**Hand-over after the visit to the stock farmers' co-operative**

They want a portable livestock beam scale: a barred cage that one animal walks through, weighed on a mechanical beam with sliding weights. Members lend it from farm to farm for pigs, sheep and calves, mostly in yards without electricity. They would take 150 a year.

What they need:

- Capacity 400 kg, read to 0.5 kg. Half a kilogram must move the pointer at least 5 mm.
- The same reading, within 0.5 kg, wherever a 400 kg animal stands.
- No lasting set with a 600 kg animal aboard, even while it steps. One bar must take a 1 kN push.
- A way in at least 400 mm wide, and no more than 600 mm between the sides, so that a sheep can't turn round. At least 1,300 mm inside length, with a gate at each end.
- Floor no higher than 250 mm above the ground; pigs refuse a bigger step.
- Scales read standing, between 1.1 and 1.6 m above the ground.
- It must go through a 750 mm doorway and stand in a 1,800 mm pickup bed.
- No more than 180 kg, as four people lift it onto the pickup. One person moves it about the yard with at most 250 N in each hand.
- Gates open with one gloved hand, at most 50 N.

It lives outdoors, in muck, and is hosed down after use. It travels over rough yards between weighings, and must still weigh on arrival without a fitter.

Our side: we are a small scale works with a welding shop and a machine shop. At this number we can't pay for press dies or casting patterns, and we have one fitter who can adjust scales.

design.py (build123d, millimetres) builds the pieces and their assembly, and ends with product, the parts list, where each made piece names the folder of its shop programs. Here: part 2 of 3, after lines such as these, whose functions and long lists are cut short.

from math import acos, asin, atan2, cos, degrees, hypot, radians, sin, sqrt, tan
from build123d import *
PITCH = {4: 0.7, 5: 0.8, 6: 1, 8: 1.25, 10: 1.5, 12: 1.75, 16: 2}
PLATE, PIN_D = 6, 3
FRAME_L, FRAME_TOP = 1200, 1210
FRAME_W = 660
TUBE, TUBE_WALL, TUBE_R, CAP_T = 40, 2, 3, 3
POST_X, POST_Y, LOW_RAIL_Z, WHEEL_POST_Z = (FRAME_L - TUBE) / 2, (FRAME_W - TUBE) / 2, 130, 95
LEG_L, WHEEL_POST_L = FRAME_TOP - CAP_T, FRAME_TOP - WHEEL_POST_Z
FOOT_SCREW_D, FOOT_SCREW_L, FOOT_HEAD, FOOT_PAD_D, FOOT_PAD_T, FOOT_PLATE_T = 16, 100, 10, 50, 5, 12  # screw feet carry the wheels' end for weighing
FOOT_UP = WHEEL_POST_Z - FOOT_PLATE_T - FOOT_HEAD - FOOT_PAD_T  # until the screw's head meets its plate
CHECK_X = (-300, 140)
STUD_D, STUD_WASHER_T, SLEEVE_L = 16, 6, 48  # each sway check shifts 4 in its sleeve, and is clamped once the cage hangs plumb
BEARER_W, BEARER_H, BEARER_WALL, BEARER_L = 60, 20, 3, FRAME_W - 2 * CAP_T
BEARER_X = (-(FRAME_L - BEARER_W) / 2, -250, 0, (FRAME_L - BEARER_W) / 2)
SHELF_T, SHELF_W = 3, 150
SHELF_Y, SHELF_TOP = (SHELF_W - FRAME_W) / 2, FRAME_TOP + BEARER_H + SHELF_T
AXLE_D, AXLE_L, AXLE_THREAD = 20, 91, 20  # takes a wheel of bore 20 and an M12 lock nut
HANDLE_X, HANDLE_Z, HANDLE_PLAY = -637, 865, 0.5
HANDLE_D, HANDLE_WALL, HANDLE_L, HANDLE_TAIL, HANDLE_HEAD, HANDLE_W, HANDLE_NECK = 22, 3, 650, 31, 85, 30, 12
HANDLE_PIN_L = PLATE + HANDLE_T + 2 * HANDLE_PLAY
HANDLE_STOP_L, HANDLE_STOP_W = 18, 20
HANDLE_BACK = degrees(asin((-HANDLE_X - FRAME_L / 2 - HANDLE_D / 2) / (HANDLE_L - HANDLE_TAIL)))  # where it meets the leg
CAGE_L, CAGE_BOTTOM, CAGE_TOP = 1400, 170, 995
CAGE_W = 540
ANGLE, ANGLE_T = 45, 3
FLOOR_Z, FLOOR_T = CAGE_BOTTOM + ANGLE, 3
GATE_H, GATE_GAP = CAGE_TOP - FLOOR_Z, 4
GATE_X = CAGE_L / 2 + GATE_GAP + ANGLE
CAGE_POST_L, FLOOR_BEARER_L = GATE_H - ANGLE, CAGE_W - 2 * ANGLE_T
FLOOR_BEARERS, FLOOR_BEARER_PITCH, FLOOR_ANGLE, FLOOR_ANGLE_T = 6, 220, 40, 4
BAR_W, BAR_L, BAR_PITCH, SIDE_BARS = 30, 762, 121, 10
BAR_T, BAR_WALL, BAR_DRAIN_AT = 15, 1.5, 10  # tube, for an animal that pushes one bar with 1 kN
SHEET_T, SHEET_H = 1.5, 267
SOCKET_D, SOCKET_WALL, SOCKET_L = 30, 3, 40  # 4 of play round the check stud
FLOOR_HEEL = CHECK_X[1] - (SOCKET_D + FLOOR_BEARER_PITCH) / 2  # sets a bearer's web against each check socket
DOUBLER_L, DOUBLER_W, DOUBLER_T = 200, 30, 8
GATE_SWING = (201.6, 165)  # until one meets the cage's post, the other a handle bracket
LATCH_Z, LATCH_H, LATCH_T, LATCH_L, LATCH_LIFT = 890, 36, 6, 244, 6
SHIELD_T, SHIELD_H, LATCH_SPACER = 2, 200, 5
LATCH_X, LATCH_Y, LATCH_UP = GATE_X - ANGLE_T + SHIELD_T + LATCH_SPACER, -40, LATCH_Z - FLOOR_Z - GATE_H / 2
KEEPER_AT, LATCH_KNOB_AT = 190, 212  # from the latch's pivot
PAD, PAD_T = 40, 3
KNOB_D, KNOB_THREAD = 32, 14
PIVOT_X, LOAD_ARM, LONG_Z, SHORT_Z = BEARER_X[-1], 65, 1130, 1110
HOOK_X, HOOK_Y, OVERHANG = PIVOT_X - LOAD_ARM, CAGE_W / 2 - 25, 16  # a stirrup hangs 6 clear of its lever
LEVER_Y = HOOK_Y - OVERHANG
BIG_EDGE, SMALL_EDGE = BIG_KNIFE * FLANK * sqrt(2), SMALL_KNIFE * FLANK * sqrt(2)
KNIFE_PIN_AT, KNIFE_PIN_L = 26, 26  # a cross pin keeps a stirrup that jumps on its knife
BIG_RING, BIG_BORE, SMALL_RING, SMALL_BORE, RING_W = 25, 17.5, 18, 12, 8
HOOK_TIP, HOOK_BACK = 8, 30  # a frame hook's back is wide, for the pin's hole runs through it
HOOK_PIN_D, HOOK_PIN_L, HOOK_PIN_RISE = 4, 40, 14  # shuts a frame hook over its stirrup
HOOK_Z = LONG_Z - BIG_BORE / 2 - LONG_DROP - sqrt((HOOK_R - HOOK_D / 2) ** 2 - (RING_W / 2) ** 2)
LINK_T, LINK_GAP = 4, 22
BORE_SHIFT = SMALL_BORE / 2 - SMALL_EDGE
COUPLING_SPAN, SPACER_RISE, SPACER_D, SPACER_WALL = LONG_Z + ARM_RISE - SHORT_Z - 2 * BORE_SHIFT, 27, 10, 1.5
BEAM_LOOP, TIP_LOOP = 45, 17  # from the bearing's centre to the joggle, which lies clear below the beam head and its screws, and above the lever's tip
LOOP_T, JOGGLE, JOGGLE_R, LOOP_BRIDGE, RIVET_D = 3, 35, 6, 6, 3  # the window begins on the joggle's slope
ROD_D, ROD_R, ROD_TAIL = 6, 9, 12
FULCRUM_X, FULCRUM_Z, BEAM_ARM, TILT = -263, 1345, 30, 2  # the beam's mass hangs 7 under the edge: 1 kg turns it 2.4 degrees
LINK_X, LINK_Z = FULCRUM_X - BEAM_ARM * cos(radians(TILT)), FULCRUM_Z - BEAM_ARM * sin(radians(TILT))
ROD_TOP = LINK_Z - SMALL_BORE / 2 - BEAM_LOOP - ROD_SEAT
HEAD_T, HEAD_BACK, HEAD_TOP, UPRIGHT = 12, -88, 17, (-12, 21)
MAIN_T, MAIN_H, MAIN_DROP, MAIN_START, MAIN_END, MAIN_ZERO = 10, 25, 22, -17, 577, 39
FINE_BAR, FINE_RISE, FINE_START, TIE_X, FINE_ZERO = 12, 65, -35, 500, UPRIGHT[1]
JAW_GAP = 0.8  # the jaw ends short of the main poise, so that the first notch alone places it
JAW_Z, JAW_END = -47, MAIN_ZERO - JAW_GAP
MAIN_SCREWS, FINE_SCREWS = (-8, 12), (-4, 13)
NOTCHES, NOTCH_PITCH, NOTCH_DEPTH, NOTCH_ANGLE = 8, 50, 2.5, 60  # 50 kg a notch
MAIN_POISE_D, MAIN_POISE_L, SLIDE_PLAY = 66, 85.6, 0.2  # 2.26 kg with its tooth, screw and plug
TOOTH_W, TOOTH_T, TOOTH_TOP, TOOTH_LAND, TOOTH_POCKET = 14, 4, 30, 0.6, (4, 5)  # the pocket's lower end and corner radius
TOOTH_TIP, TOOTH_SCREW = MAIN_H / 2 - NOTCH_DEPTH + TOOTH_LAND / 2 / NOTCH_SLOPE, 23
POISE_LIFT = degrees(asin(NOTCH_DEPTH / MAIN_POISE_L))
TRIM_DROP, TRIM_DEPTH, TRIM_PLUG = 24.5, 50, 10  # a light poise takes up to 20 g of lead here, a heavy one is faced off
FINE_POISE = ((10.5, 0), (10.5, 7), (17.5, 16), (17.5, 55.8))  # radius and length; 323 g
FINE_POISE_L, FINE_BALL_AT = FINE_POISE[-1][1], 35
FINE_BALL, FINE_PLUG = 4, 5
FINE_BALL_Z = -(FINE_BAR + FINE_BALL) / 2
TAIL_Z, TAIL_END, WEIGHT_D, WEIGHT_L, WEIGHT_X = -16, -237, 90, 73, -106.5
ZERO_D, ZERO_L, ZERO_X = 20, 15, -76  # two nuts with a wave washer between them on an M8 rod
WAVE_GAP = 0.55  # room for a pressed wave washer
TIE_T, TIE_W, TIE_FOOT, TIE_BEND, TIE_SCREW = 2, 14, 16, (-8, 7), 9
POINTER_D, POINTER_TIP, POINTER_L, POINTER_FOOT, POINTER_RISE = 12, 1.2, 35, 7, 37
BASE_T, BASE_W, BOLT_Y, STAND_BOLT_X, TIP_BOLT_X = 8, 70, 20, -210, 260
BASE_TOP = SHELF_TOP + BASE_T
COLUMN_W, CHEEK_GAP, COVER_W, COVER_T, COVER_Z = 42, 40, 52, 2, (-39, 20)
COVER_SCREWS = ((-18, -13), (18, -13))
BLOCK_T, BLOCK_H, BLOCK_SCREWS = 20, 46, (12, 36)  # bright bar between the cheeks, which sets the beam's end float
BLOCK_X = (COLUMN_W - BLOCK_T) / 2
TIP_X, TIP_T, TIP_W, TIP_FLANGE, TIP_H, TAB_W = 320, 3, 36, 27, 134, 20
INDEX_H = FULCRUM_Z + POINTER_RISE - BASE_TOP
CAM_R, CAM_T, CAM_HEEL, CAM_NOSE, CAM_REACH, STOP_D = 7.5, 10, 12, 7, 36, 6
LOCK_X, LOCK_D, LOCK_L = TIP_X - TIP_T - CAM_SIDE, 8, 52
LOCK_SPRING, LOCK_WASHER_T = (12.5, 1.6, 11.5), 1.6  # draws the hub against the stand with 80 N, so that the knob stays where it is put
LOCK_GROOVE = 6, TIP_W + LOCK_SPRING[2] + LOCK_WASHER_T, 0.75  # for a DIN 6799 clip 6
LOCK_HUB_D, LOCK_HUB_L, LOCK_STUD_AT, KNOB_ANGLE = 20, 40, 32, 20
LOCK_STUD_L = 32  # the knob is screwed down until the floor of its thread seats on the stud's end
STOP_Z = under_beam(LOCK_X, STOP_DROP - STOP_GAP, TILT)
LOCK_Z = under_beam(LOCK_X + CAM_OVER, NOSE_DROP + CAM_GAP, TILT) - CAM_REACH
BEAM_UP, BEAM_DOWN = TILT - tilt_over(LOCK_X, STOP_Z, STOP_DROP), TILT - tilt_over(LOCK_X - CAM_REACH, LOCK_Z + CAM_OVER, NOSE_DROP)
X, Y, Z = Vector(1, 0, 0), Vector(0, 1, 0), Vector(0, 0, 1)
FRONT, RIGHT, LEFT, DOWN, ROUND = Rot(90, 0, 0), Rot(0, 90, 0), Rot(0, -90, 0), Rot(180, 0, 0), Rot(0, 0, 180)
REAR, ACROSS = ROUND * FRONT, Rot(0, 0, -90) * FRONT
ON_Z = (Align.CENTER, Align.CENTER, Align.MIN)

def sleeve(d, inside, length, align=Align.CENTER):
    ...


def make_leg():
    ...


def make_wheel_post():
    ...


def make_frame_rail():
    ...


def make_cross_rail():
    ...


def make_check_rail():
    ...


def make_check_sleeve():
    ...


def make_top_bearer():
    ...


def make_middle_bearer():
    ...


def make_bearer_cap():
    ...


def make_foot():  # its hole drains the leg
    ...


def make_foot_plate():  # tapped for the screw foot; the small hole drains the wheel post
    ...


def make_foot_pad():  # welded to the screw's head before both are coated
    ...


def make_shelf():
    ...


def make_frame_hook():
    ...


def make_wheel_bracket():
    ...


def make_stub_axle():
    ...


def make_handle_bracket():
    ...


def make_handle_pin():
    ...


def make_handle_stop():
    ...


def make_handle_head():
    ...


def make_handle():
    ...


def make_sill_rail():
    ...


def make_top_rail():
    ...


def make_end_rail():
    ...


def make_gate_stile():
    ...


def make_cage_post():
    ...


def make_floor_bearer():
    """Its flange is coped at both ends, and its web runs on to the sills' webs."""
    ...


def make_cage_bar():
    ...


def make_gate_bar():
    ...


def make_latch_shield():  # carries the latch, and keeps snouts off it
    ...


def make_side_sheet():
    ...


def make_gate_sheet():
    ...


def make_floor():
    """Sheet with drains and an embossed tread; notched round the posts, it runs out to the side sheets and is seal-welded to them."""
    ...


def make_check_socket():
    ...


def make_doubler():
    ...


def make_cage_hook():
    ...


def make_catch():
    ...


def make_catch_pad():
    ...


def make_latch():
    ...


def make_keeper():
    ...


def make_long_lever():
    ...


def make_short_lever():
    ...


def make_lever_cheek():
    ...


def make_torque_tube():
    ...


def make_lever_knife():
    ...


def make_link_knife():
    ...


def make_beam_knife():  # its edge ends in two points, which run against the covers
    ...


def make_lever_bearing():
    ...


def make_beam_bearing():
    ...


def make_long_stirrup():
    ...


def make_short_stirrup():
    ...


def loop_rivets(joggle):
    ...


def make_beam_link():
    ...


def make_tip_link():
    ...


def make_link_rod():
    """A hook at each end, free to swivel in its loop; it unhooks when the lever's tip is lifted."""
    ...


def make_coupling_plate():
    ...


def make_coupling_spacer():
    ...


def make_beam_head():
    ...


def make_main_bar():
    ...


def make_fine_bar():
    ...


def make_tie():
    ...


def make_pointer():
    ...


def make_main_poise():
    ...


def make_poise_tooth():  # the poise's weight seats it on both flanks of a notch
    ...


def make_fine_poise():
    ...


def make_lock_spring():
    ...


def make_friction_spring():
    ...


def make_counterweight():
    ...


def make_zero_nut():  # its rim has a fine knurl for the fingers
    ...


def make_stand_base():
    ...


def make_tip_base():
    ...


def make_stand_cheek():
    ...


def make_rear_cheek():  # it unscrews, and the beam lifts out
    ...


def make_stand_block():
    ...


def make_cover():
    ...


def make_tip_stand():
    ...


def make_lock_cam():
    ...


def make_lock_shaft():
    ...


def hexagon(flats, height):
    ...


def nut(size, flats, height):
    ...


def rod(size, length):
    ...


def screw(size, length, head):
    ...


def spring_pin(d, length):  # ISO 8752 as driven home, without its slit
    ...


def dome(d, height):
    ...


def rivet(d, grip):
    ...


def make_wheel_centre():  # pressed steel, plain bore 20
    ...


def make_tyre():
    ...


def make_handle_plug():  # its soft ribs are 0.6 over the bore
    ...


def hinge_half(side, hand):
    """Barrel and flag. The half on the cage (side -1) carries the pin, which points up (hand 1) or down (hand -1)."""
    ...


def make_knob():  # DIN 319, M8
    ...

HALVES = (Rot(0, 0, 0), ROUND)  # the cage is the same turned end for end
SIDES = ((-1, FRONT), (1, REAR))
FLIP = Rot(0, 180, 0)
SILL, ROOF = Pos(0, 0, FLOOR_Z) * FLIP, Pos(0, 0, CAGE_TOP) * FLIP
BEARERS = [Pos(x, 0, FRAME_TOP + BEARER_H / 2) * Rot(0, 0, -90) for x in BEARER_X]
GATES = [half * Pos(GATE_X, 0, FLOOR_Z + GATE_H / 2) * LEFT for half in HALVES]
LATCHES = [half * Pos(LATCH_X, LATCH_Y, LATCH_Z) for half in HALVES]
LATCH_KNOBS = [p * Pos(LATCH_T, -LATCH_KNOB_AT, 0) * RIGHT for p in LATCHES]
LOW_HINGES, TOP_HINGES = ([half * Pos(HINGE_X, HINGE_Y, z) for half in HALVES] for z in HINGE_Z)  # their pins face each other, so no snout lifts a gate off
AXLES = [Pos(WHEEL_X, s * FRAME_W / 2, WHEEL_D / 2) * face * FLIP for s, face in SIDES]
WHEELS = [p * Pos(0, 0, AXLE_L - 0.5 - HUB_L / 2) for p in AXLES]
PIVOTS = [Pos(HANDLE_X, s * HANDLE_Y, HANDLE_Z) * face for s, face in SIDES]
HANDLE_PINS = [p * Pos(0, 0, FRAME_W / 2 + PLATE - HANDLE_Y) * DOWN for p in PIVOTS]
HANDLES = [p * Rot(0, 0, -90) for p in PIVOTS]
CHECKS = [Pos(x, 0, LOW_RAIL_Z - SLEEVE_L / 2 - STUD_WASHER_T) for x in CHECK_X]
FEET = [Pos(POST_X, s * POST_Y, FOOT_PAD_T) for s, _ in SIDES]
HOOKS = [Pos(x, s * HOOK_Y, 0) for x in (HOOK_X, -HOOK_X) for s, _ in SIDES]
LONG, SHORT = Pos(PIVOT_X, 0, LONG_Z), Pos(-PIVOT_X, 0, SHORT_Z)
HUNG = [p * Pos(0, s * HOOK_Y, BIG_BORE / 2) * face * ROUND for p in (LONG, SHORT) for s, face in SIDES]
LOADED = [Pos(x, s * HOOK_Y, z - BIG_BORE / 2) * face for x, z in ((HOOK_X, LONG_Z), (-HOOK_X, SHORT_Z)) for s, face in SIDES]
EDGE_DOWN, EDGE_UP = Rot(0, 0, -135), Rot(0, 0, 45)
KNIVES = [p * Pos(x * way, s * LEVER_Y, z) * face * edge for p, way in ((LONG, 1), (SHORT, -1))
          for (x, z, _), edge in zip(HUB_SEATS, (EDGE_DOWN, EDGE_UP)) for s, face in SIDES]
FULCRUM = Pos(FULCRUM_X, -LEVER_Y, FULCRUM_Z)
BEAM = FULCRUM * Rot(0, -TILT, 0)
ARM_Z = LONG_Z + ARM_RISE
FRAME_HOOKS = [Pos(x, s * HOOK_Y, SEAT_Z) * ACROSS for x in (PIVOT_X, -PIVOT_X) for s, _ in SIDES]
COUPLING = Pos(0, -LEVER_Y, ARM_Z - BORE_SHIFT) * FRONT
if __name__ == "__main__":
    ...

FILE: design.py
    SHACKLES = (Pos(LINK_X, -LEVER_Y, LINK_Z - SMALL_BORE / 2) * FRONT, Pos(LINK_X, -LEVER_Y, ARM_Z + BORE_SHIFT) * FRONT * ROUND)
    LINK_SIDE, LINK_OUT = (LINK_GAP + LINK_T) / 2, LINK_GAP / 2 + LINK_T
    MAIN, FINE = BEAM * Pos(MAIN_ZERO, 0, -MAIN_DROP), BEAM * Pos(FINE_ZERO, 0, FINE_RISE)
    FINE_DETENT = FINE * Pos(FINE_BALL_AT, 0, 0)
    FINE_SEAT = FINE_DETENT * Pos(0, 0, FINE_PLUG - FINE_POISE[-1][0])
    ZERO = BEAM * Pos(ZERO_X - ZERO_L, 0, FINE_RISE)
    ALONG = Rot(0, 0, 90) * FRONT
    CHEEKS = [FULCRUM * Pos(0, s * (CHEEK_GAP + RING_W) / 2, 0) * face for s, face in SIDES]
    BOLTS = [Pos(x, s * BOLT_Y - LEVER_Y, BASE_TOP) for x in (STAND_BOLT_X, TIP_BOLT_X) for s, _ in SIDES]
    LOCK = Pos(LOCK_X, -LEVER_Y, LOCK_Z) * FRONT
    LOCK_HUB = LOCK * Pos(0, 0, TIP_W / 2) * Rot(0, 0, KNOB_ANGLE)
    LOCK_KNOB = LOCK_HUB * Pos(18, 0, LOCK_STUD_AT) * RIGHT
    INDEX = Pos(TIP_X, -LEVER_Y, BASE_TOP + INDEX_H)

    def copies(piece, places):
        return [place * piece for place in places]

    assembly = Compound(children=[
        *copies(make_leg(), [Pos(-POST_X, s * POST_Y, FRAME_TOP - LEG_L / 2) * LEFT for s, _ in SIDES]),  # Leg
        *copies(make_wheel_post(), [Pos(POST_X, s * POST_Y, FRAME_TOP - WHEEL_POST_L / 2) * ROUND * LEFT for s, _ in SIDES]),  # Wheel post
        *copies(make_frame_rail(), [Pos(0, s * POST_Y, z) for z in (LOW_RAIL_Z, FRAME_TOP - TUBE / 2) for s, _ in SIDES]),  # Frame rail
        *copies(make_cross_rail(), [Pos(x, 0, LOW_RAIL_Z) * Rot(0, 0, 90) for x in (-POST_X, POST_X)]),  # Cross rail
        *copies(make_check_rail(), [Pos(x, 0, LOW_RAIL_Z) * Rot(0, 0, 90) for x in CHECK_X]),  # Check rail
        *copies(make_check_sleeve(), [Pos(x, 0, LOW_RAIL_Z) for x in CHECK_X]),  # Check sleeve
        *copies(make_top_bearer(), BEARERS[::3]),  # Top bearer
        *copies(make_middle_bearer(), BEARERS[1:3]),  # Middle bearer
        *copies(make_bearer_cap(), [Pos(x, s * (BEARER_L + CAP_T) / 2, FRAME_TOP + BEARER_H / 2) * face for x in BEARER_X for s, face in SIDES]),  # Bearer cap
        *copies(make_foot(), [Pos(-POST_X, s * POST_Y, CAP_T / 2) for s, _ in SIDES]),  # Foot

        *copies(make_foot_plate(), [Pos(POST_X, s * POST_Y, WHEEL_POST_Z - FOOT_PLATE_T / 2) for s, _ in SIDES]),  # Foot plate
        *copies(make_foot_pad(), [p * Pos(0, 0, -FOOT_PAD_T / 2) for p in FEET]),  # Foot pad
        *copies(screw(FOOT_SCREW_D, FOOT_SCREW_L, hexagon(24, FOOT_HEAD)), [p * Pos(0, 0, FOOT_HEAD) * DOWN for p in FEET]),  # Foot screw
        Pos(0, SHELF_Y, SHELF_TOP - SHELF_T / 2) * make_shelf(),  # Shelf-1
        *copies(make_frame_hook(), FRAME_HOOKS),  # Frame hook
        *copies(spring_pin(HOOK_PIN_D, HOOK_PIN_L), [p * Pos(HOOK_BACK - HOOK_PIN_L / 2, HOOK_PIN_RISE, 0) * RIGHT for p in FRAME_HOOKS]),  # Hook pin
        *copies(make_wheel_bracket(), [p * Pos(0, 0, z) for p in AXLES for z in (PLATE, TUBE - PLATE)]),  # Wheel bracket
        *copies(make_stub_axle(), AXLES),  # Stub axle
        *copies(sleeve(37, 21, 3, ON_Z), [p * Pos(0, 0, TUBE - PLATE / 2) for p in AXLES]),  # Wheel washer
        *copies(make_wheel_centre(), WHEELS),  # Wheel centre
        *copies(make_tyre(), WHEELS),  # Tyre
        *copies(sleeve(24, 13, 2.5, ON_Z), [p * Pos(0, 0, AXLE_L) for p in AXLES]),  # Axle washer
        *copies(nut(12, 18, 14.4), [p * Pos(0, 0, AXLE_L + 2.5) for p in AXLES]),  # Axle nut
        *copies(make_handle_bracket(), [Pos(HANDLE_X, s * (FRAME_W + PLATE) / 2, HANDLE_Z) * FRONT for s, _ in SIDES]),  # Handle bracket
        *copies(make_handle_stop(), [Pos(-(FRAME_L + HANDLE_STOP_L) / 2, s * (FRAME_W - HANDLE_STOP_W) / 2, HANDLE_Z - (HANDLE_W + PLATE) / 2) for s, _ in SIDES]),  # Handle stop
        *copies(make_handle_head(), HANDLES),  # Handle head
        *copies(make_handle(), [p * Pos(HANDLE_HEAD - HANDLE_TAIL, 0, 0) * RIGHT for p in HANDLES]),  # Handle
        *copies(make_handle_pin(), HANDLE_PINS),  # Handle pin
        *copies(sleeve(20, 10.5, 2, ON_Z), [p * Pos(0, 0, HANDLE_PIN_L) for p in HANDLE_PINS]),  # Handle washer
        *copies(nut(10, 16, 11.4), [p * Pos(0, 0, HANDLE_PIN_L + 2) for p in HANDLE_PINS]),  # Handle nut
        *copies(make_handle_plug(), [p * Pos(0, HANDLE_TAIL - HANDLE_L, 0) * FRONT for p in PIVOTS]),  # Handle plug
        *copies(screw(STUD_D, 90, hexagon(24, 10)), [p * DOWN for p in CHECKS]),  # Check stud
        *copies(sleeve(45, 17, STUD_WASHER_T, ON_Z), [p * Pos(0, 0, z) for z in (0, SLEEVE_L + STUD_WASHER_T) for p in CHECKS]),  # Check washer
        *copies(nut(STUD_D, 24, 8), [p * Pos(0, 0, SLEEVE_L + 2 * STUD_WASHER_T) for p in CHECKS]),  # Check nut
        *copies(make_sill_rail(), [half * SILL * Pos(0, -CAGE_W / 2, 0) for half in HALVES]),  # Sill rail
        *copies(make_top_rail(), [half * ROOF * Pos(0, -CAGE_W / 2, 0) for half in HALVES]),  # Top rail

        *copies(make_end_rail(), [half * p * Rot(0, 0, -90) * Pos(0, -CAGE_L / 2, 0) for p in (SILL, ROOF) for half in HALVES]
                + [p * Rot(0, 0, a) * Pos(0, -GATE_H / 2, 0) for p in GATES for a in (-90, 90)]),  # End rail
        *copies(make_cage_post(), [half * Pos(x * CAGE_L / 2, -CAGE_W / 2, FLOOR_Z + CAGE_POST_L / 2) * Rot(0, 0, a) * LEFT
                                   for half in HALVES for x, a in ((1, 0), (-1, -90))]),  # Cage post
        *copies(make_floor_bearer(), [SILL * p * Pos(-FLOOR_HEEL, 0, 0) * Rot(0, 0, -90) for p in GridLocations(FLOOR_BEARER_PITCH, 0, FLOOR_BEARERS, 1)]),  # Floor bearer
        Pos(0, 0, FLOOR_Z) * make_floor(),  # Floor-1
        *copies(make_check_socket(), [Pos(x, 0, FLOOR_Z - SOCKET_L / 2) for x in CHECK_X]),  # Check socket
        *copies(make_cage_bar(), [half * Pos(0, ANGLE_T + (BAR_T - CAGE_W) / 2, FLOOR_Z + FLOOR_T + BAR_L / 2) * FRONT * Rot(0, 0, 90) * p
                                  for half in HALVES for p in GridLocations(0, BAR_PITCH, 1, SIDE_BARS)]),  # Cage bar
        *copies(make_gate_bar(), [p * Pos(0, k * BAR_PITCH, ANGLE_T + BAR_T / 2) for p in GATES for k in (-1, 0, 1)]),  # Gate bar
        *copies(make_latch_shield(), [p * Pos(0, 0, ANGLE_T - SHIELD_T / 2) for p in GATES]),  # Latch shield
        *copies(make_side_sheet(), [half * Pos(0, ANGLE_T - (SHEET_T + CAGE_W) / 2, FLOOR_Z + SHEET_H / 2) * FRONT for half in HALVES]),  # Side sheet
        *copies(make_doubler(), [p * Pos(0, 0, CAGE_TOP - ANGLE_T - DOUBLER_T / 2) for p in HOOKS]),  # Doubler
        *copies(make_cage_hook(), [p * Pos(0, 0, HOOK_Z) * Rot(0, 0, a) for p, a in zip(HOOKS, (90, -90) * 2)]),  # Cage hook
        *copies(nut(12, 18, 6), [p * Pos(0, 0, CAGE_TOP) for p in HOOKS]),  # Hook jam nut
        *copies(nut(12, 18, 10.8), [p * Pos(0, 0, CAGE_TOP - ANGLE_T - DOUBLER_T) * DOWN for p in HOOKS]),  # Hook nut
        *copies(make_catch_pad(), [half * Pos((CAGE_L - ANGLE) / 2, -(CAGE_W + PAD_T) / 2, LATCH_Z - 30) * FRONT for half in HALVES]),  # Catch pad
        *copies(make_catch(), [half * Pos(CAGE_L / 2, -(CAGE_W + PLATE) / 2 - PAD_T, LATCH_Z - LATCH_H / 2) * FRONT for half in HALVES]),  # Catch
        *copies(hinge_half(-1, 1), LOW_HINGES),  # Low hinge pin
        *copies(hinge_half(1, 1), LOW_HINGES),  # Low hinge socket
        *copies(hinge_half(-1, -1), TOP_HINGES),  # Top hinge pin
        *copies(hinge_half(1, -1), TOP_HINGES),  # Top hinge socket
        *copies(make_gate_stile(), [gate * half * Pos(0, -CAGE_W / 2, 0) for gate in GATES for half in HALVES]),  # Gate stile
        *copies(make_gate_sheet(), [p * Pos((SHEET_H + ANGLE - GATE_H) / 2, 0, ANGLE_T - SHEET_T / 2) * Rot(0, 0, 90) for p in GATES]),  # Gate sheet
        *copies(make_keeper(), [p * Pos(GATE_X - LATCH_X, -KEEPER_AT, 0) * FRONT for p in LATCHES]),  # Keeper
        *copies(make_latch(), [p * Pos(LATCH_T / 2, 0, 0) * ACROSS for p in LATCHES]),  # Latch
        *copies(screw(10, 30, dome(17.5, 5.5)), [p * Pos(LATCH_T + 0.3, 0, 0) * RIGHT for p in LATCHES]),  # Latch screw
        *copies(nut(10, 16, LATCH_SPACER), [p * LEFT for p in LATCHES]),  # Latch spacer nut
        *copies(nut(10, 16, 11.4), [p * Pos(-LATCH_SPACER - SHIELD_T, 0, 0) * LEFT for p in LATCHES]),  # Latch lock nut
        *copies(rod(8, 22), [p * Pos(0, 0, 22 - LATCH_T) for p in LATCH_KNOBS]),  # Latch stud
        *copies(nut(8, 13, 4), LATCH_KNOBS),  # Latch nut
        *copies(make_knob(), [*[p * Pos(0, 0, 4) for p in LATCH_KNOBS], LOCK_KNOB]),  # Knob
        LONG * Pos(0, -LEVER_Y, 0) * FRONT * make_long_lever(),  # Long lever-1
        SHORT * Pos(0, -LEVER_Y, 0) * REAR * make_short_lever(),  # Short lever-1
        *copies(make_lever_cheek(), [LONG * Pos(0, LEVER_Y, 0) * FRONT, SHORT * Pos(0, LEVER_Y, 0) * REAR]),  # Lever cheek
        *copies(make_torque_tube(), [p * Pos(-LOAD_ARM / 2, 0, 0) * FRONT for p in (LONG, SHORT * ROUND)]),  # Torque tube
        *copies(make_lever_knife(), KNIVES),  # Lever knife
        *copies(spring_pin(PIN_D, KNIFE_PIN_L), [p * Pos(0, 0, KNIFE_PIN_AT) * RIGHT for p in KNIVES]),  # Knife pin
        *copies(make_link_knife(), [Pos(0, -LEVER_Y, ARM_Z) * FRONT * EDGE_UP, Pos(LINK_X, -LEVER_Y, ARM_Z) * FRONT * EDGE_DOWN,
                                    Pos(0, -LEVER_Y, SHORT_Z) * FRONT * EDGE_DOWN, BEAM * Pos(-BEAM_ARM, 0, -SMALL_EDGE) * FRONT * EDGE_UP]),  # Link knife
        *copies(make_short_stirrup(), HUNG[:2] + LOADED[2:]),  # Short stirrup
        *copies(make_long_stirrup(), HUNG[2:] + LOADED[:2]),  # Long stirrup
        *copies(make_lever_bearing(), [p * FLIP for p in HUNG + LOADED]),  # Lever bearing
        *copies(make_coupling_plate(), [COUPLING * Pos(0, 0, -s * LINK_SIDE) for s, _ in SIDES]),  # Coupling plate
        COUPLING * Pos(0, SPACER_RISE, 0) * make_coupling_spacer(),  # Coupling spacer-1
        COUPLING * Pos(0, SPACER_RISE, -LINK_OUT) * DOWN * screw(6, 40, hexagon(10, 4)),  # Coupling bolt-1
        COUPLING * Pos(0, SPACER_RISE, LINK_OUT) * nut(6, 10, 7),  # Coupling nut-1
        *copies(make_beam_link(), [SHACKLES[0], SHACKLES[0] * FLIP]),  # Beam link
        *copies(make_tip_link(), [SHACKLES[1], SHACKLES[1] * FLIP]),  # Tip link
        *copies(rivet(RIVET_D, 2 * LOOP_T), [p * Pos(x, y, LOOP_T) for p, joggle in zip(SHACKLES, (BEAM_LOOP, TIP_LOOP)) for x, y in loop_rivets(joggle)]),  # Link rivet
        Pos(LINK_X, -LEVER_Y, ROD_TOP) * Rot(0, 0, 90) * make_link_rod(),  # Link rod-1
        BEAM * FRONT * make_beam_head(),  # Beam head-1
        BEAM * Pos(0, 0, SMALL_EDGE) * FRONT * EDGE_DOWN * make_beam_knife(),  # Beam knife-1
        BEAM * Pos(0, 0, -MAIN_DROP) * make_main_bar(),  # Main bar-1
        *copies(screw(5, 25, Cylinder(4.25, 5, align=ON_Z)), [BEAM * Pos(x, 0, JAW_Z) * DOWN for x in MAIN_SCREWS]),  # Main bar screw
        BEAM * Pos(0, 0, FINE_RISE) * make_fine_bar(),  # Fine bar-1
        *copies(screw(4, 25, dome(7.6, 2.2)), [BEAM * Pos(x, 0, FINE_RISE + FINE_BAR / 2) for x in FINE_SCREWS]),  # Fine bar screw
        BEAM * Pos(TIE_X, 0, 0) * make_tie(),  # Tie-1
        BEAM * Pos(TIE_X - TIE_SCREW, -MAIN_T / 2 - TIE_T, -MAIN_DROP) * FRONT * screw(5, 10, dome(9.5, 3.7)),  # Tie screw-1
        *copies(make_pointer(), [BEAM * Pos(TIE_X + TIE_T, 0, POINTER_RISE) * RIGHT, INDEX * Pos(-TIP_T, 0, 0) * LEFT]),  # Pointer
        *copies(screw(4, 10, dome(8, 3.1)), [BEAM * Pos(TIE_X + TIE_T, 0, FINE_RISE) * RIGHT, BEAM * Pos(TIE_X, 0, POINTER_RISE) * LEFT, INDEX * RIGHT]
                + [p * Pos(x, y, RING_W / 2 + COVER_T) for p in CHEEKS for x, y in COVER_SCREWS]),  # Screw M4
        MAIN * ALONG * make_main_poise(),  # Main poise-1
        MAIN * Pos(0, 0, -TRIM_DROP) * LEFT * rod(10, TRIM_PLUG),  # Trim plug-1
        MAIN * ALONG * Pos(0, 0, TOOTH_T / 2) * make_poise_tooth(),  # Poise tooth-1
        MAIN * Pos(0, 0, TOOTH_SCREW) * LEFT * screw(5, 12, dome(9.5, 3.7)),  # Tooth screw-1
        FINE * ALONG * make_fine_poise(),  # Fine poise-1
        FINE_DETENT * Pos(0, 0, FINE_BALL_Z) * Sphere(FINE_BALL / 2),  # Friction ball-1
        FINE_SEAT * make_friction_spring(),  # Friction spring-1
        FINE_SEAT * Pos(0, 0, -FINE_PLUG) * DOWN * rod(5, FINE_PLUG),  # Friction plug-1
        BEAM * Pos(TAIL_END + 165, 0, TAIL_Z) * RIGHT * rod(8, 165),  # Tail rod-1
        BEAM * Pos(WEIGHT_X, 0, TAIL_Z) * LEFT * make_counterweight(),  # Counterweight-1
        BEAM * Pos(WEIGHT_X, 0, TAIL_Z) * RIGHT * sleeve(16, 8.4, 0.5, ON_Z),  # Weight washer-1
        *copies(nut(8, 13, 4), [BEAM * Pos(x, 0, TAIL_Z) * LEFT for x in (HEAD_BACK, WEIGHT_X + WAVE_GAP + 4)]
                + [BEAM * Pos(FINE_START, 0, FINE_RISE) * LEFT]),  # Tail nut
        BEAM * Pos(FINE_START + 12, 0, FINE_RISE) * RIGHT * rod(8, 86),  # Zero rod-1
        *copies(make_zero_nut(), [ZERO * RIGHT, ZERO * LEFT * Pos(0, 0, WAVE_GAP)]),  # Zero nut
        ZERO * LEFT * sleeve(16, 8.4, 0.5, ON_Z),  # Zero washer-1
        Pos(STAND_BOLT_X, -LEVER_Y, BASE_TOP - BASE_T / 2) * make_stand_base(),  # Stand base-1
        CHEEKS[0] * make_stand_cheek(),  # Stand cheek-1
        Pos(FULCRUM_X + BLOCK_X, -LEVER_Y, BASE_TOP) * LEFT * make_stand_block(),  # Stand block-1
        CHEEKS[1] * make_rear_cheek(),  # Rear cheek-1

        *copies(screw(6, 20, hexagon(10, 4)), [CHEEKS[1] * Pos(-BLOCK_X, BASE_TOP - FULCRUM_Z + z, RING_W / 2) for z in BLOCK_SCREWS]),  # Cheek screw
        *copies(make_beam_bearing(), [p * Pos(0, SMALL_BORE / 2, 0) * FLIP for p in CHEEKS]),  # Beam bearing
        *copies(make_cover(), [p * Pos(0, 0, (RING_W + COVER_T) / 2) for p in CHEEKS]),  # Cover
        *copies(screw(8, 25, hexagon(13, 5.3)), BOLTS),  # Stand bolt
        *copies(nut(8, 13, 9.2), [p * Pos(0, 0, -BASE_T - SHELF_T) * DOWN * Rot(0, 0, 30) for p in BOLTS]),  # Stand nut
        Pos(TIP_BOLT_X, -LEVER_Y, BASE_TOP - BASE_T / 2) * make_tip_base(),  # Tip base-1
        Pos(TIP_X, -LEVER_Y, BASE_TOP) * make_tip_stand(),  # Tip stand-1
        Pos(LOCK_X, -LEVER_Y, STOP_Z) * FRONT * spring_pin(STOP_D, TIP_W),  # Stop pin-1
        LOCK_HUB * make_lock_shaft(),  # Lock shaft-1
        LOCK * make_lock_cam(),  # Lock cam-1
        LOCK * Pos((CAM_R - CAM_HEEL) / 2, 0, 0) * LEFT * spring_pin(PIN_D, 18),  # Cam pin-1
        LOCK_HUB * Pos(0, 0, -TIP_W) * DOWN * make_lock_spring(),  # Lock spring-1
        LOCK_HUB * Pos(0, 0, -LOCK_GROOVE[1]) * sleeve(16, 8.4, LOCK_WASHER_T, ON_Z),  # Lock washer-1
        LOCK_HUB * Pos(0, 0, -LOCK_GROOVE[1]) * DOWN * sleeve(12, 6, 0.7, ON_Z),  # Lock clip-1
        LOCK_KNOB * Pos(0, 0, KNOB_THREAD) * rod(8, LOCK_STUD_L),  # Lock stud-1
    ])

    # ---- The product
    def c(piece, first=1, last=None):
        return [f"{piece}-{k}" for k in range(first, (last or first) + 1)]

    def each(k, *names):
        return [f"{name}-{k}" for name in names]

    def join(kind, piece, other, partners, first=1):
        """Joins the copies of piece, from the first on, to the copies of other that partners lists."""
        return [[f"{piece}-{k}", f"{other}-{p}", kind] for k, p in enumerate(partners, first)]

    def made(material, finish, *names):
        return {name: {"folder": name.lower().replace(" ", "_"), "material": material, "finish": finish} for name in names}

    def bought(finish, sizes):
        return {name: {"bought": size, "finish": finish} for name, size in sizes.items()}

    def hinge(name, on, at, axis=Y, **more):
        return {"name": name, "type": "hinge", "on": on, "moves": name, "at": list(at), "axis": list(axis), **more}

    def slide(name, on, at, axis, travel, **more):
        return {**hinge(name, on, at, axis, **more), "type": "slide", "range": travel}

    def put(names, way=Z, travel=100):
        return {"put": [names] if isinstance(names, str) else names, "from": list(way), "travel": travel}

    def route(names, *moves):
        return {"put": [names] if isinstance(names, str) else names, "path": [list(move) for move in moves]}

    GREEN, BLACK, BLACKENED = "#568578 paint", "black paint", "blackened steel"
    S235, S355, CASE_STEEL = "mild steel S235", "structural steel S355", "case-hardening steel 16MnCr5"
    STAINLESS, BLACK_FLAKE = "stainless steel", "black zinc flake"  # for fasteners that stand in the weather
    pieces = {
        **made(S235, GREEN, "Leg", "Wheel post", "Frame rail", "Cross rail", "Check rail", "Top bearer", "Middle bearer", "Bearer cap", "Foot", "Foot plate", "Shelf", "Wheel bracket",
               "Handle stop", "Sill rail", "Top rail", "End rail", "Cage post", "Floor bearer", "Check sleeve", "Check socket",
               "Side sheet", "Catch pad", "Catch", "Gate stile", "Gate sheet", "Latch shield", "Keeper", "Latch", "Stand base", "Stand block", "Tip base", "Tip stand"),
        **made(S355, GREEN, "Frame hook", "Stub axle", "Handle bracket", "Handle pin", "Handle head", "Handle", "Floor", "Cage bar", "Gate bar",
               "Doubler", "Short stirrup", "Long stirrup", "Stand cheek", "Rear cheek"),
        **made("alloy steel 42CrMo4", GREEN, "Cage hook"),
        **made("alloy steel 42CrMo4", BLACK, "Link rod"),
        **made(S355, BLACK, "Long lever", "Short lever", "Lever cheek", "Torque tube"),
        **made(S235, BLACK, "Counterweight"),
        **made(S235, "zinc flake", "Foot pad"),
        **made(S235, BLACKENED, "Main bar", "Fine bar", "Tie", "Coupling spacer", "Lock cam"),
        **made("free-cutting steel 11SMnPb30", BLACKENED, "Lock shaft"),
        **made(S355, "nickel", "Beam head"),
        **made(CASE_STEEL, "steel", "Lever knife", "Link knife", "Beam knife"),
        **made(CASE_STEEL, BLACKENED, "Lever bearing", "Beam bearing", "Coupling plate", "Beam link", "Tip link"),
        **made("tool steel O1", BLACKENED, "Poise tooth"),
        **made("spring steel", BLACKENED, "Cover"),
        **made("stainless steel 304", "stainless steel", "Lock spring", "Friction spring"),
        **made("brass C360", "copper", "Main poise", "Fine poise", "Zero nut"),
        **made("brass C360", "brass", "Pointer"),

        **{name: {"bought": size} for name, size in {
            "Wheel washer": "ISO7089 M20", "Axle washer": "ISO7089 M12", "Axle nut": "ISO7040 M12",
            "Handle washer": "ISO7089 M10", "Handle nut": "ISO7040 M10", "Hook jam nut": "ISO4035 M12", "Hook nut": "ISO4032 M12",
            "Latch spacer nut": "ISO4035 M10", "Latch lock nut": "ISO7040 M10", "Latch nut": "ISO4035 M8",
            "Coupling bolt": "ISO4017 M6x40", "Coupling nut": "ISO7040 M6", "Link rivet": "RIVET 3x6",
            "Check stud": "ISO4017 M16x90", "Check nut": "ISO4035 M16", "Cheek screw": "ISO4017 M6x20", "Friction ball": "BALL 4",
            "Stand bolt": "ISO4017 M8x25", "Stand nut": "ISO7040 M8", "Lock washer": "ISO7089 M8"}.items()},
        **bought(STAINLESS, {"Tie screw": "ISO7045 M5x10", "Screw M4": "ISO7045 M4x10", "Tooth screw": "ISO7045 M5x12", "Trim plug": "ISO4026 M10x10",
                             "Friction plug": "ISO4026 M5x5", "Zero washer": "DIN137 M8", "Weight washer": "DIN137 M8",
                             "Main bar screw": "ISO4762 M5x25", "Fine bar screw": "ISO7380 M4x25", "Tail nut": "ISO4035 M8"}),
        **bought("zinc flake", {"Latch stud": "ROD M8x22", "Foot screw": "ISO4017 M16x100"}),
        **bought("nickel", {"Tail rod": "ROD M8x165 10.9"}),  # plated like the head that it is screwed into, and baked
        **bought(BLACK_FLAKE, {"Latch screw": "ISO7380 M10x30", "Zero rod": "ROD M8x86 8.8", "Lock stud": f"ROD M8x{LOCK_STUD_L}", "Lock clip": "DIN6799 6"}),
        **{name: {"bought": f"slotted spring pin ISO 8752, {size}", "material": "spring steel", "finish": BLACK_FLAKE}
           for name, size in (("Knife pin", "3 x 26"), ("Hook pin", "4 x 40"), ("Cam pin", "3 x 18"), ("Stop pin", "6 x 36"))},
        "Check washer": {"bought": "clamping washer DIN 6340, 17 x 45 x 6", "material": "steel", "finish": "zinc steel"},
        "Wheel centre": {"bought": "wheel 150 x 40, elastic rubber tyre, bore 20, 250 kg", "material": "steel", "finish": "dark grey paint", "grams": 550},
        "Tyre": {"bought": "wheel 150 x 40, elastic rubber tyre, bore 20, 250 kg", "material": "rubber", "finish": "black rubber", "grams": 400},
        "Handle plug": {"bought": "ribbed plug for tube 22 x 3", "material": "TPE", "finish": "#568578 plastic", "grams": 3},
        **{f"{place} hinge {half}": {"bought": f"weld-on flag hinge 16 x 120, {hand} hand", "material": "steel", "finish": GREEN}
           for place, hand in (("Low", "right"), ("Top", "left")) for half in ("pin", "socket")},
        "Knob": {"bought": "ball knob DIN 319, 32, M8", "material": "bakelite", "finish": "black plastic", "grams": 22,
                 "threads": [{"male": False, "d": 8, "pitch": 1.25, "from": [0, 0, 0], "to": [0, 0, KNOB_THREAD]}]},
    }

    def gate(k):
        return (c("Gate stile", 2 * k - 1, 2 * k) + c("End rail", 2 * k + 3, 2 * k + 4) + c("Gate bar", 3 * k - 2, 3 * k)
                + each(k, "Low hinge socket", "Top hinge socket", "Gate sheet", "Latch shield", "Keeper", "Latch screw", "Latch spacer nut", "Latch lock nut"))

    def pipe_lever(k, arm):
        return [arm] + each(k, "Torque tube", "Lever cheek") + c("Lever knife", 4 * k - 3, 4 * k) + c("Knife pin", 4 * k - 3, 4 * k)

    # Stirrups swing on their hooks, and let the cage sway as far as its checks; here they stand with the frame and the cage
    HANGERS = c("Short stirrup", 3, 4) + c("Long stirrup", 3, 4) + c("Lever bearing", 5, 8) + c("Cage hook", 1, 4) + c("Hook jam nut", 1, 4) + c("Hook nut", 1, 4)
    bodies = {
        "frame": ["Leg-1"],
        "cage": c("Sill rail", 1, 2) + c("Top rail", 1, 2) + c("End rail", 1, 4) + c("Cage post", 1, 4) + c("Floor bearer", 1, FLOOR_BEARERS) + ["Floor-1"]
        + c("Cage bar", 1, 20) + c("Doubler", 1, 4) + HANGERS
        + [n for k in (1, 2) for n in each(k, "Low hinge pin", "Top hinge pin", "Check socket", "Side sheet", "Catch pad", "Catch")],
        **{f"gate {k}": gate(k) for k in (1, 2)},
        **{f"latch {k}": each(k, "Latch", "Latch stud", "Latch nut", "Knob") for k in (1, 2)},
        **{f"wheel {k}": each(k, "Wheel centre", "Tyre") for k in (1, 2)},
        **{f"handle {k}": each(k, "Handle head", "Handle", "Handle plug") for k in (1, 2)},
        **{f"foot {k}": each(k, "Foot screw", "Foot pad") for k in (1, 2)},
        "long lever": pipe_lever(1, "Long lever-1") + c("Link knife", 1, 2),
        "short lever": pipe_lever(2, "Short lever-1") + c("Link knife", 3),
        "coupling": c("Coupling plate", 1, 2) + each(1, "Coupling spacer", "Coupling bolt", "Coupling nut"),
        "link": ["Link rod-1"] + c("Beam link", 1, 2) + c("Tip link", 1, 2) + c("Link rivet", 1, 4),  # the rod swivels in both loops; here they move as one
        "beam": each(1, "Beam head", "Beam knife", "Main bar", "Fine bar", "Tie", "Tie screw", "Pointer", "Tail rod", "Tail nut", "Zero rod")
        + ["Link knife-4", "Tail nut-3"] + [n for k in (1, 2) for n in each(k, "Main bar screw", "Fine bar screw", "Screw M4")],
        "main poise": each(1, "Main poise", "Poise tooth", "Tooth screw", "Trim plug"),
        "fine poise": each(1, "Fine poise", "Friction spring", "Friction plug", "Friction ball"),
        "counterweight": ["Counterweight-1"],
        "weight lock nut": ["Tail nut-2", "Weight washer-1"],
        "zero nut": ["Zero nut-1"],
        "zero lock nut": ["Zero nut-2", "Zero washer-1"],
        "lock": each(1, "Lock shaft", "Lock cam", "Cam pin", "Lock spring", "Lock washer", "Lock clip", "Lock stud") + c("Knob", 3),
    }

    BEARER_NAMES = ["Top bearer-1", *c("Middle bearer", 1, 2), "Top bearer-2"]
    # Welds are MIG fillets and butts, stitched along the sheets.
    # Plugs, knob studs and the screws of the beam and its stands are set with thread locker, which has no join here
    joins = [
        *join("weld", "Frame rail", "Leg", (1, 2, 1, 2)), *join("weld", "Frame rail", "Wheel post", (1, 2, 1, 2)),
        *join("weld", "Leg", "Cross rail", (1, 1)), *join("weld", "Wheel post", "Cross rail", (2, 2)),
        *[j for k in (1, 2) for j in join("weld", "Check rail", "Frame rail", (k, k))], *join("weld", "Check sleeve", "Check rail", (1, 2)),
        *[[bearer, other, "weld"] for k, bearer in enumerate(BEARER_NAMES) for other in (*c("Frame rail", 3, 4), *c("Bearer cap", 2 * k + 1, 2 * k + 2), "Shelf-1")],
        *join("weld", "Leg", "Top bearer", (1, 1)), *join("weld", "Wheel post", "Top bearer", (2, 2)),
        *join("weld", "Foot plate", "Wheel post", (1, 2)), *join("weld", "Foot pad", "Foot screw", (1, 2)),
        *join("weld", "Foot", "Leg", (1, 2)), *join("weld", "Frame hook", "Top bearer", (2, 2, 1, 1)),
        *join("weld", "Wheel bracket", "Frame rail", (1, 1, 2, 2)), *join("weld", "Wheel bracket", "Stub axle", (1, 1, 2, 2)),
        *join("weld", "Handle bracket", "Leg", (1, 2)), *join("weld", "Handle stop", "Leg", (1, 2)), *join("weld", "Handle stop", "Handle bracket", (1, 2)),
        *join("weld", "Handle pin", "Handle bracket", (1, 2)), *join("weld", "Handle", "Handle head", (1, 2)),
        *[j for k in (1, 2) for j in join("weld", "End rail", "Sill rail", (k, k)) + join("weld", "End rail", "Top rail", (k, k), 3)
          + join("weld", "Floor bearer", "Sill rail", [k] * FLOOR_BEARERS)],
        *join("weld", "Cage post", "Sill rail", (1, 1, 2, 2)), *join("weld", "Cage post", "Top rail", (1, 1, 2, 2)),
        *join("weld", "Cage post", "End rail", (1, 2, 2, 1)), *join("weld", "Cage post", "End rail", (3, 4, 4, 3)),
        *join("weld", "Cage post", "Side sheet", (1, 1, 2, 2)), *join("weld", "Side sheet", "Sill rail", (1, 2)),
        *join("weld", "Sill rail", "Floor", (1, 1)), *join("weld", "End rail", "Floor", (1, 1)), *join("weld", "Side sheet", "Floor", (1, 1)),
        *join("weld", "Floor bearer", "Floor", [1] * FLOOR_BEARERS), *join("weld", "Check socket", "Floor", (1, 1)),
        *join("weld", "Check socket", "Floor bearer", (5, 3)), *join("weld", "Cage bar", "Floor", [1] * 20),
        *[j for other in ("Top rail", "Side sheet") for j in join("weld", "Cage bar", other, [1] * 10 + [2] * 10)],
        *join("weld", "Doubler", "Top rail", (1, 2, 1, 2)), *join("weld", "Catch pad", "Cage post", (1, 3)), *join("weld", "Catch", "Catch pad", (1, 2)),
        *[j for at in ("Low", "Top") for j in join("weld", f"{at} hinge pin", "Cage post", (4, 2)) + join("weld", f"{at} hinge socket", "Gate stile", (2, 4))],
        *[j for k in (5, 6) for j in join("weld", "Gate stile", "End rail", (k, k, k + 2, k + 2)) + join("weld", "Gate bar", "End rail", [k] * 3 + [k + 2] * 3)],
        *join("weld", "Gate stile", "Gate sheet", (1, 1, 2, 2)), *join("weld", "Gate sheet", "End rail", (5, 7)),
        *join("weld", "Gate bar", "Gate sheet", (1, 1, 1, 2, 2, 2)), *join("weld", "Keeper", "Gate stile", (1, 3)),
        *[j for other, pair in (("Gate stile", (1, 3)), ("End rail", (6, 8)), ("Gate bar", (1, 4)), ("Gate bar", (2, 5))) for j in join("weld", "Latch shield", other, pair)],
        *join("weld", "Long lever", "Torque tube", [1]), *join("weld", "Short lever", "Torque tube", [2]), *join("weld", "Lever cheek", "Torque tube", (1, 2)),
        *[["Stand base-1", n, "weld"] for n in each(1, "Stand cheek", "Stand block")], ["Stand block-1", "Stand cheek-1", "weld"], *join("weld", "Tip stand", "Tip base", [1]),
        *[[f"Lever knife-{k}", seat, "press"] for k, seat in enumerate(["Long lever-1", "Lever cheek-1"] * 2 + ["Short lever-1", "Lever cheek-2"] * 2, 1)],
        *join("press", "Knife pin", "Lever knife", range(1, 9)), *join("press", "Cam pin", "Lock cam", [1]), *join("press", "Cam pin", "Lock shaft", [1]),
        *join("press", "Link knife", "Long lever", (1, 1)), *join("press", "Link knife", "Short lever", [1], 3),
        *join("press", "Link knife", "Beam head", [1], 4), *join("press", "Beam knife", "Beam head", [1]),
        *join("press", "Short stirrup", "Lever bearing", (1, 2, 7, 8)), *join("press", "Long stirrup", "Lever bearing", (3, 4, 5, 6)),
        *join("press", "Beam bearing", "Stand cheek", [1]), *join("press", "Beam bearing", "Rear cheek", [1], 2),
        *join("press", "Hook pin", "Frame hook", range(1, 5)), *join("press", "Stop pin", "Tip stand", [1]), *join("press", "Handle plug", "Handle", (1, 2)),
        *join("linked", "Short stirrup", "Frame hook", (1, 2)), *join("linked", "Long stirrup", "Frame hook", (3, 4)),
        *join("linked", "Long stirrup", "Cage hook", (1, 2), 3), *join("linked", "Short stirrup", "Cage hook", (3, 4), 3),
        *join("linked", "Beam link", "Link rod", (1, 1)), *join("linked", "Tip link", "Link rod", (1, 1)),
    ]

    BX, BZ = Plane(BEAM).x_dir, Plane(BEAM).z_dir  # along the beam, and square to it
    WAYS = ((1, 1), (2, -1))  # the two ends or sides, and their signs

    def turns(mm):
        return 360 * mm / PITCH[8]

    def on_rod(name, height, travel, pair, **more):
        at = (BEAM * Pos(0, 0, height)).position
        return {**hinge(name, "beam", at, BX, range=[turns(mm) for mm in travel], holds_by=pair, **more), "type": "screw", "pitch": PITCH[8]}

    ZERO_PAIR, WEIGHT_PAIR = ["Zero washer-1", "Zero nut-1"], ["Weight washer-1", "Counterweight-1"]
    WEIGHT_IN = HEAD_BACK - WEIGHT_X - WAVE_GAP - 8  # until the two thin nuts meet
    joints = [
        hinge("beam", "frame", FULCRUM.position, range=[BEAM_UP, BEAM_DOWN], after={"lock": 90}, holds_by="load"),
        # These five rock on their knife edges, only as far as the beam lets them through the loops
        hinge("link", "beam", (LINK_X, -LEVER_Y, LINK_Z)),
        hinge("long lever", "frame", LONG.position),
        hinge("coupling", "long lever", (0, -LEVER_Y, ARM_Z + SMALL_EDGE)),
        hinge("short lever", "frame", SHORT.position),
        hinge("cage", "long lever", (HOOK_X, 0, LONG_Z)),
        # The main poise is tipped about its far end to lift the tooth, slid, and dropped into a notch
        {**hinge("main poise", "beam", (BEAM * Pos(MAIN_ZERO + MAIN_POISE_L, 0, JAW_Z)).position, BX, holds_by=["Poise tooth-1", "Main bar-1"]),
         "type": "turn-slide", "about": list(Y), "range": {"slide": [-JAW_GAP, TIE_X - TIE_FOOT - MAIN_ZERO - MAIN_POISE_L - 2], "turn": [0, POISE_LIFT]}},
        slide("fine poise", "beam", FINE.position, BX, [0, TIE_X - FINE_ZERO - FINE_POISE_L], holds_by=["Friction ball-1", "Fine bar-1"]),
        # The zero nuts trim 1 kg, and the counterweight takes out 1.2 kg a millimetre.
        # Each nut follows its partner along the whole rod; a range here is what it has alone
        on_rod("zero nut", FINE_RISE, (0, FINE_START - 4 - ZERO_X), ZERO_PAIR, after={"zero lock nut": -360}),
        on_rod("zero lock nut", FINE_RISE, (-ZERO_L - 4, 0), ZERO_PAIR, comes_out=True),
        on_rod("counterweight", TAIL_Z, (TAIL_END - WEIGHT_X, WEIGHT_IN), WEIGHT_PAIR, after={"weight lock nut": turns(WEIGHT_IN)}, comes_out=True),
        on_rod("weight lock nut", TAIL_Z, (0, WEIGHT_IN), WEIGHT_PAIR),
        hinge("lock", "frame", LOCK.position, -Y, range=[0, 90], holds_by=["Lock spring-1", "Tip stand-1"]),
        *[hinge(f"gate {k}", "cage", TOP_HINGES[k - 1].position, Z, range=[0, GATE_SWING[k - 1]], after={f"latch {k}": LATCH_LIFT},
                holds_by=each(k, "Latch", "Catch")) for k in (1, 2)],
        *[hinge(f"latch {k}", f"gate {k}", LATCHES[k - 1].position, -s * X, range=[0, LATCH_LIFT], holds_by="hand") for k, s in WAYS],
        *[hinge(f"wheel {k}", "frame", WHEELS[k - 1].position) for k in (1, 2)],
        *[hinge(f"handle {k}", "frame", PIVOTS[k - 1].position, range=[-HANDLE_BACK, 90], holds_by="hand") for k in (1, 2)],
        *[{**hinge(f"foot {k}", "frame", FEET[k - 1].position, Z, range=[360 * mm / PITCH[FOOT_SCREW_D] for mm in (FOOT_UP - FOOT_SCREW_L, FOOT_UP)],
                   holds_by="load", comes_out=True), "type": "screw", "pitch": PITCH[FOOT_SCREW_D]} for k in (1, 2)],
    ]

    def weld_gate(k, s):
        return [put(c("Gate stile", 2 * k - 1)), put(c("End rail", 2 * k + 3, 2 * k + 4), -s * X), put(c("Gate stile", 2 * k), s * Y),
                put(c("Gate bar", 3 * k - 2, 3 * k), -s * X), put(each(k, "Gate sheet", "Latch shield"), s * X), put(f"Keeper-{k}", s * X)]

    def build_lever(k):
        """Weld it, drive the knives in, lift each stirrup over its shoulder and pin it."""
        knives, steps = c("Lever knife", 4 * k - 3, 4 * k), [put(("Long lever-1", "Short lever-1")[k - 1]), put(f"Torque tube-{k}", Y), put(f"Lever cheek-{k}", Y)]
        steps += [put(knives[1::2], Y), put(knives[::2] + c("Link knife", 2 * k - 1, k + 1), -Y)]
        over = (BIG_BORE / 2 - BIG_EDGE) * Z
        for n, way in ((2 * k - 1, -Y), (2 * k, Y)):
            for m, knife_no, lift in ((n, n + 2 * k - 2, -over), (n + 4, n + 2 * k, over)):
                steps += [{"group": f"stirrup {m}", "steps": [put(STIRRUPS[m - 1]), put(f"Lever bearing-{m}", way)]}, route(f"@stirrup {m}", lift, 100 * way),
                          put(f"Knife pin-{knife_no}", Plane(KNIVES[knife_no - 1]).x_dir, 30)]
        return steps + ([*both("Tip link", 1), put(c("Link rivet", 3, 4), -Y)] if k == 1 else [])

    def hang_hook(k, at):
        """Once the levers hang, and with the cage lowered, the hook goes through its stirrup from inside and drops into the top rail."""
        inward = (-1) ** (k + 1) * Y
        return [{"group": f"hook {k}", "steps": [put(f"Cage hook-{k}"), put(f"Hook jam nut-{k}", -Z)]},
                {**route(f"@hook {k}", 8.5 * Z, 12.5 * inward + 2 * Z, 100 * inward, at.X * X), "aside": {n: [0, 0, -19] for n in CAGE}}]

    def both(piece, way, first=1, travel=100):
        """The front copy comes from the front (way 1) or from behind (way -1), the rear copy from the other side."""
        return [put(f"{piece}-{first + k - 1}", -s * way * Y, travel) for k, s in WAYS]

    STIRRUPS = c("Short stirrup", 1, 2) + c("Long stirrup", 1, 4) + c("Short stirrup", 3, 4)
    CAGE = [n for body in ("cage", "gate 1", "gate 2", "latch 1", "latch 2") for n in bodies[body] if n not in HANGERS]
    UNHOOK = ROD_TAIL + ROD_D  # how far a loop goes into a hook

    order = [
        put("Leg-1"), put(["Frame rail-1", "Frame rail-3"], X), put("Wheel post-1", X), put(c("Cross rail", 1, 2) + c("Check rail", 1, 2), Y), put("Leg-2", Y),
        put(["Frame rail-2", "Frame rail-4"], Y), put("Wheel post-2", Y), put(c("Foot", 1, 2), -X), put(c("Foot plate", 1, 2), X), put(c("Check sleeve", 1, 2)), put(BEARER_NAMES),
        *[put(c("Bearer cap", 1, 8)[k - 1::2], -s * Y) for k, s in WAYS], put(c("Frame hook", 1, 4), -Z), put("Shelf-1"),
        put(c("Wheel bracket", 1, 4), -Z, 40), *both("Stub axle", 1, travel=150), *both("Handle bracket", 1), put(c("Handle stop", 1, 2), -X),
        *both("Handle pin", 1),
        *both("Wheel washer", -1), *[put(each(k, "Wheel centre", "Tyre"), s * Y) for k, s in WAYS], *both("Axle washer", -1), *both("Axle nut", -1),
        *[step for k in (1, 2) for step in ({"group": f"foot {k}", "steps": [put(f"Foot pad-{k}"), put(f"Foot screw-{k}")]}, put(f"@foot {k}", -Z))],
        *[step for k, s in WAYS for step in ({"group": f"handle {k}", "steps": [put(f"Handle head-{k}"), put(f"Handle-{k}", -Z)]}, put(f"@handle {k}", s * Y, 40),
                                             put(f"Handle washer-{k}", s * Y, 20), put(f"Handle nut-{k}", s * Y, 20))], put(c("Handle plug", 1, 2), -Z),
        {"group": "cage", "steps": [
            put("Sill rail-1"), put(c("End rail", 1, 2)), put(c("Floor bearer", 1, FLOOR_BEARERS), Y), put("Sill rail-2", Y), put(c("Cage post", 1, 4)),
            put("Floor-1", Z, 900), put(c("Check socket", 1, 2), -Z), put(c("Cage bar", 1, 20)), *both("Side sheet", 1),
            put(c("Top rail", 1, 2)), put(c("End rail", 3, 4)), *[put(c("Doubler", 1, 4)[k - 1::2], s * Y) for k, s in WAYS],
            *both("Catch pad", 1), *both("Catch", 1),
            *[step for k, s in WAYS for step in ({"group": f"gate {k}", "steps": weld_gate(k, s)}, put(f"@gate {k}", s * X))],
            *[put(each(k, f"{at} hinge pin", f"{at} hinge socket"), s * Y) for k, s in WAYS for at in ("Low", "Top")],
            *[step for k, s in WAYS for step in (
                put(f"Latch-{k}", -s * Y, 300), route(f"Latch spacer nut-{k}", s * 40 * Y, s * 60 * X), put(f"Latch screw-{k}", s * X),
                route(f"Latch lock nut-{k}", -s * 150 * X, 200 * Z), *[put(n, s * X) for n in each(k, "Latch stud", "Latch nut", "Knob")])]]},
        route("@cage", 30 * Z, -1600 * X),
        *[step for k, s in WAYS[::-1] for step in (
            {"group": f"lever {k}", "steps": build_lever(k)}, route(f"@lever {k}", (HOOK_TIP + 0.5) * Z, 20 * Y, -HOOK_TIP * Z, s * 1000 * X))],
        *[route(f"Hook pin-{k}", -p.position.Y / 3 * Y, p.position.X / 2 * X) for k, p in enumerate(FRAME_HOOKS, 1)],
        *[step for k, p in enumerate(HOOKS, 1) for step in hang_hook(k, p.position)],
        *[route(f"Hook nut-{k}", -30 * Z, p.position * -0.4, 500 * Z) for k, p in enumerate(HOOKS, 1)],
        *[route(n, Z, -500 * Y) for n in c("Check washer", 3, 4)], *[route(n, Z, -500 * Y) for n in c("Check nut", 1, 2)],
        put(c("Check washer", 1, 2), -Z, 20), put(c("Check stud", 1, 2), -Z, 92),
        put("Coupling plate-1", -Y, 30), route("Coupling plate-2", 100 * Y, 100 * X, 200 * Z), route("Coupling spacer-1", 100 * X, 100 * Y, 200 * Z),
        put("Coupling bolt-1", Y), route("Coupling nut-1", -15 * Y, -60 * Z, -200 * Y),
        route("Link rod-1", -UNHOOK * Z, 16 * Y, 150 * Z),
        {"group": "weighbeam", "steps": [
            put("Beam head-1"), put(["Beam knife-1", "Link knife-4"], -Y), *both("Beam link", 1), put(c("Link rivet", 1, 2), -Y),
            put("Fine bar-1", BZ), put(c("Fine bar screw", 1, 2), BZ), put("Fine poise-1", BX, 600), *[put(f"Friction {n}-1", -BZ) for n in ("ball", "spring", "plug")],
            put("Main bar-1", BX), put(c("Main bar screw", 1, 2), -BZ),
            {"group": "poise", "steps": [put("Main poise-1"), *[put(n, -BX) for n in each(1, "Poise tooth", "Tooth screw", "Trim plug")]]},
            route("@poise", NOTCH_DEPTH * BZ, 600 * BX),
            put("Tie-1", BX), put("Tie screw-1", -Y), put(["Screw M4-1", "Pointer-1"], BX), put("Screw M4-2", -BX),
            *[put(n, -BX, 200) for n in ("Tail rod-1", "Tail nut-1", "Tail nut-2", "Weight washer-1", "Counterweight-1", "Zero rod-1", "Tail nut-3",
                                         "Zero nut-1", "Zero washer-1", "Zero nut-2")]]},
        route("@weighbeam", -UNHOOK * Z, -16 * Y, 200 * Z),
        {"group": "stand", "steps": [put("Stand base-1"), put("Stand cheek-1"), put("Stand block-1"), put("Beam bearing-1", -Y)]}, put("@stand", -Y),
        {"group": "rear cheek", "steps": [put("Rear cheek-1"), put("Beam bearing-2", Y)]}, put("@rear cheek", Y), put(c("Cheek screw", 1, 2), Y),
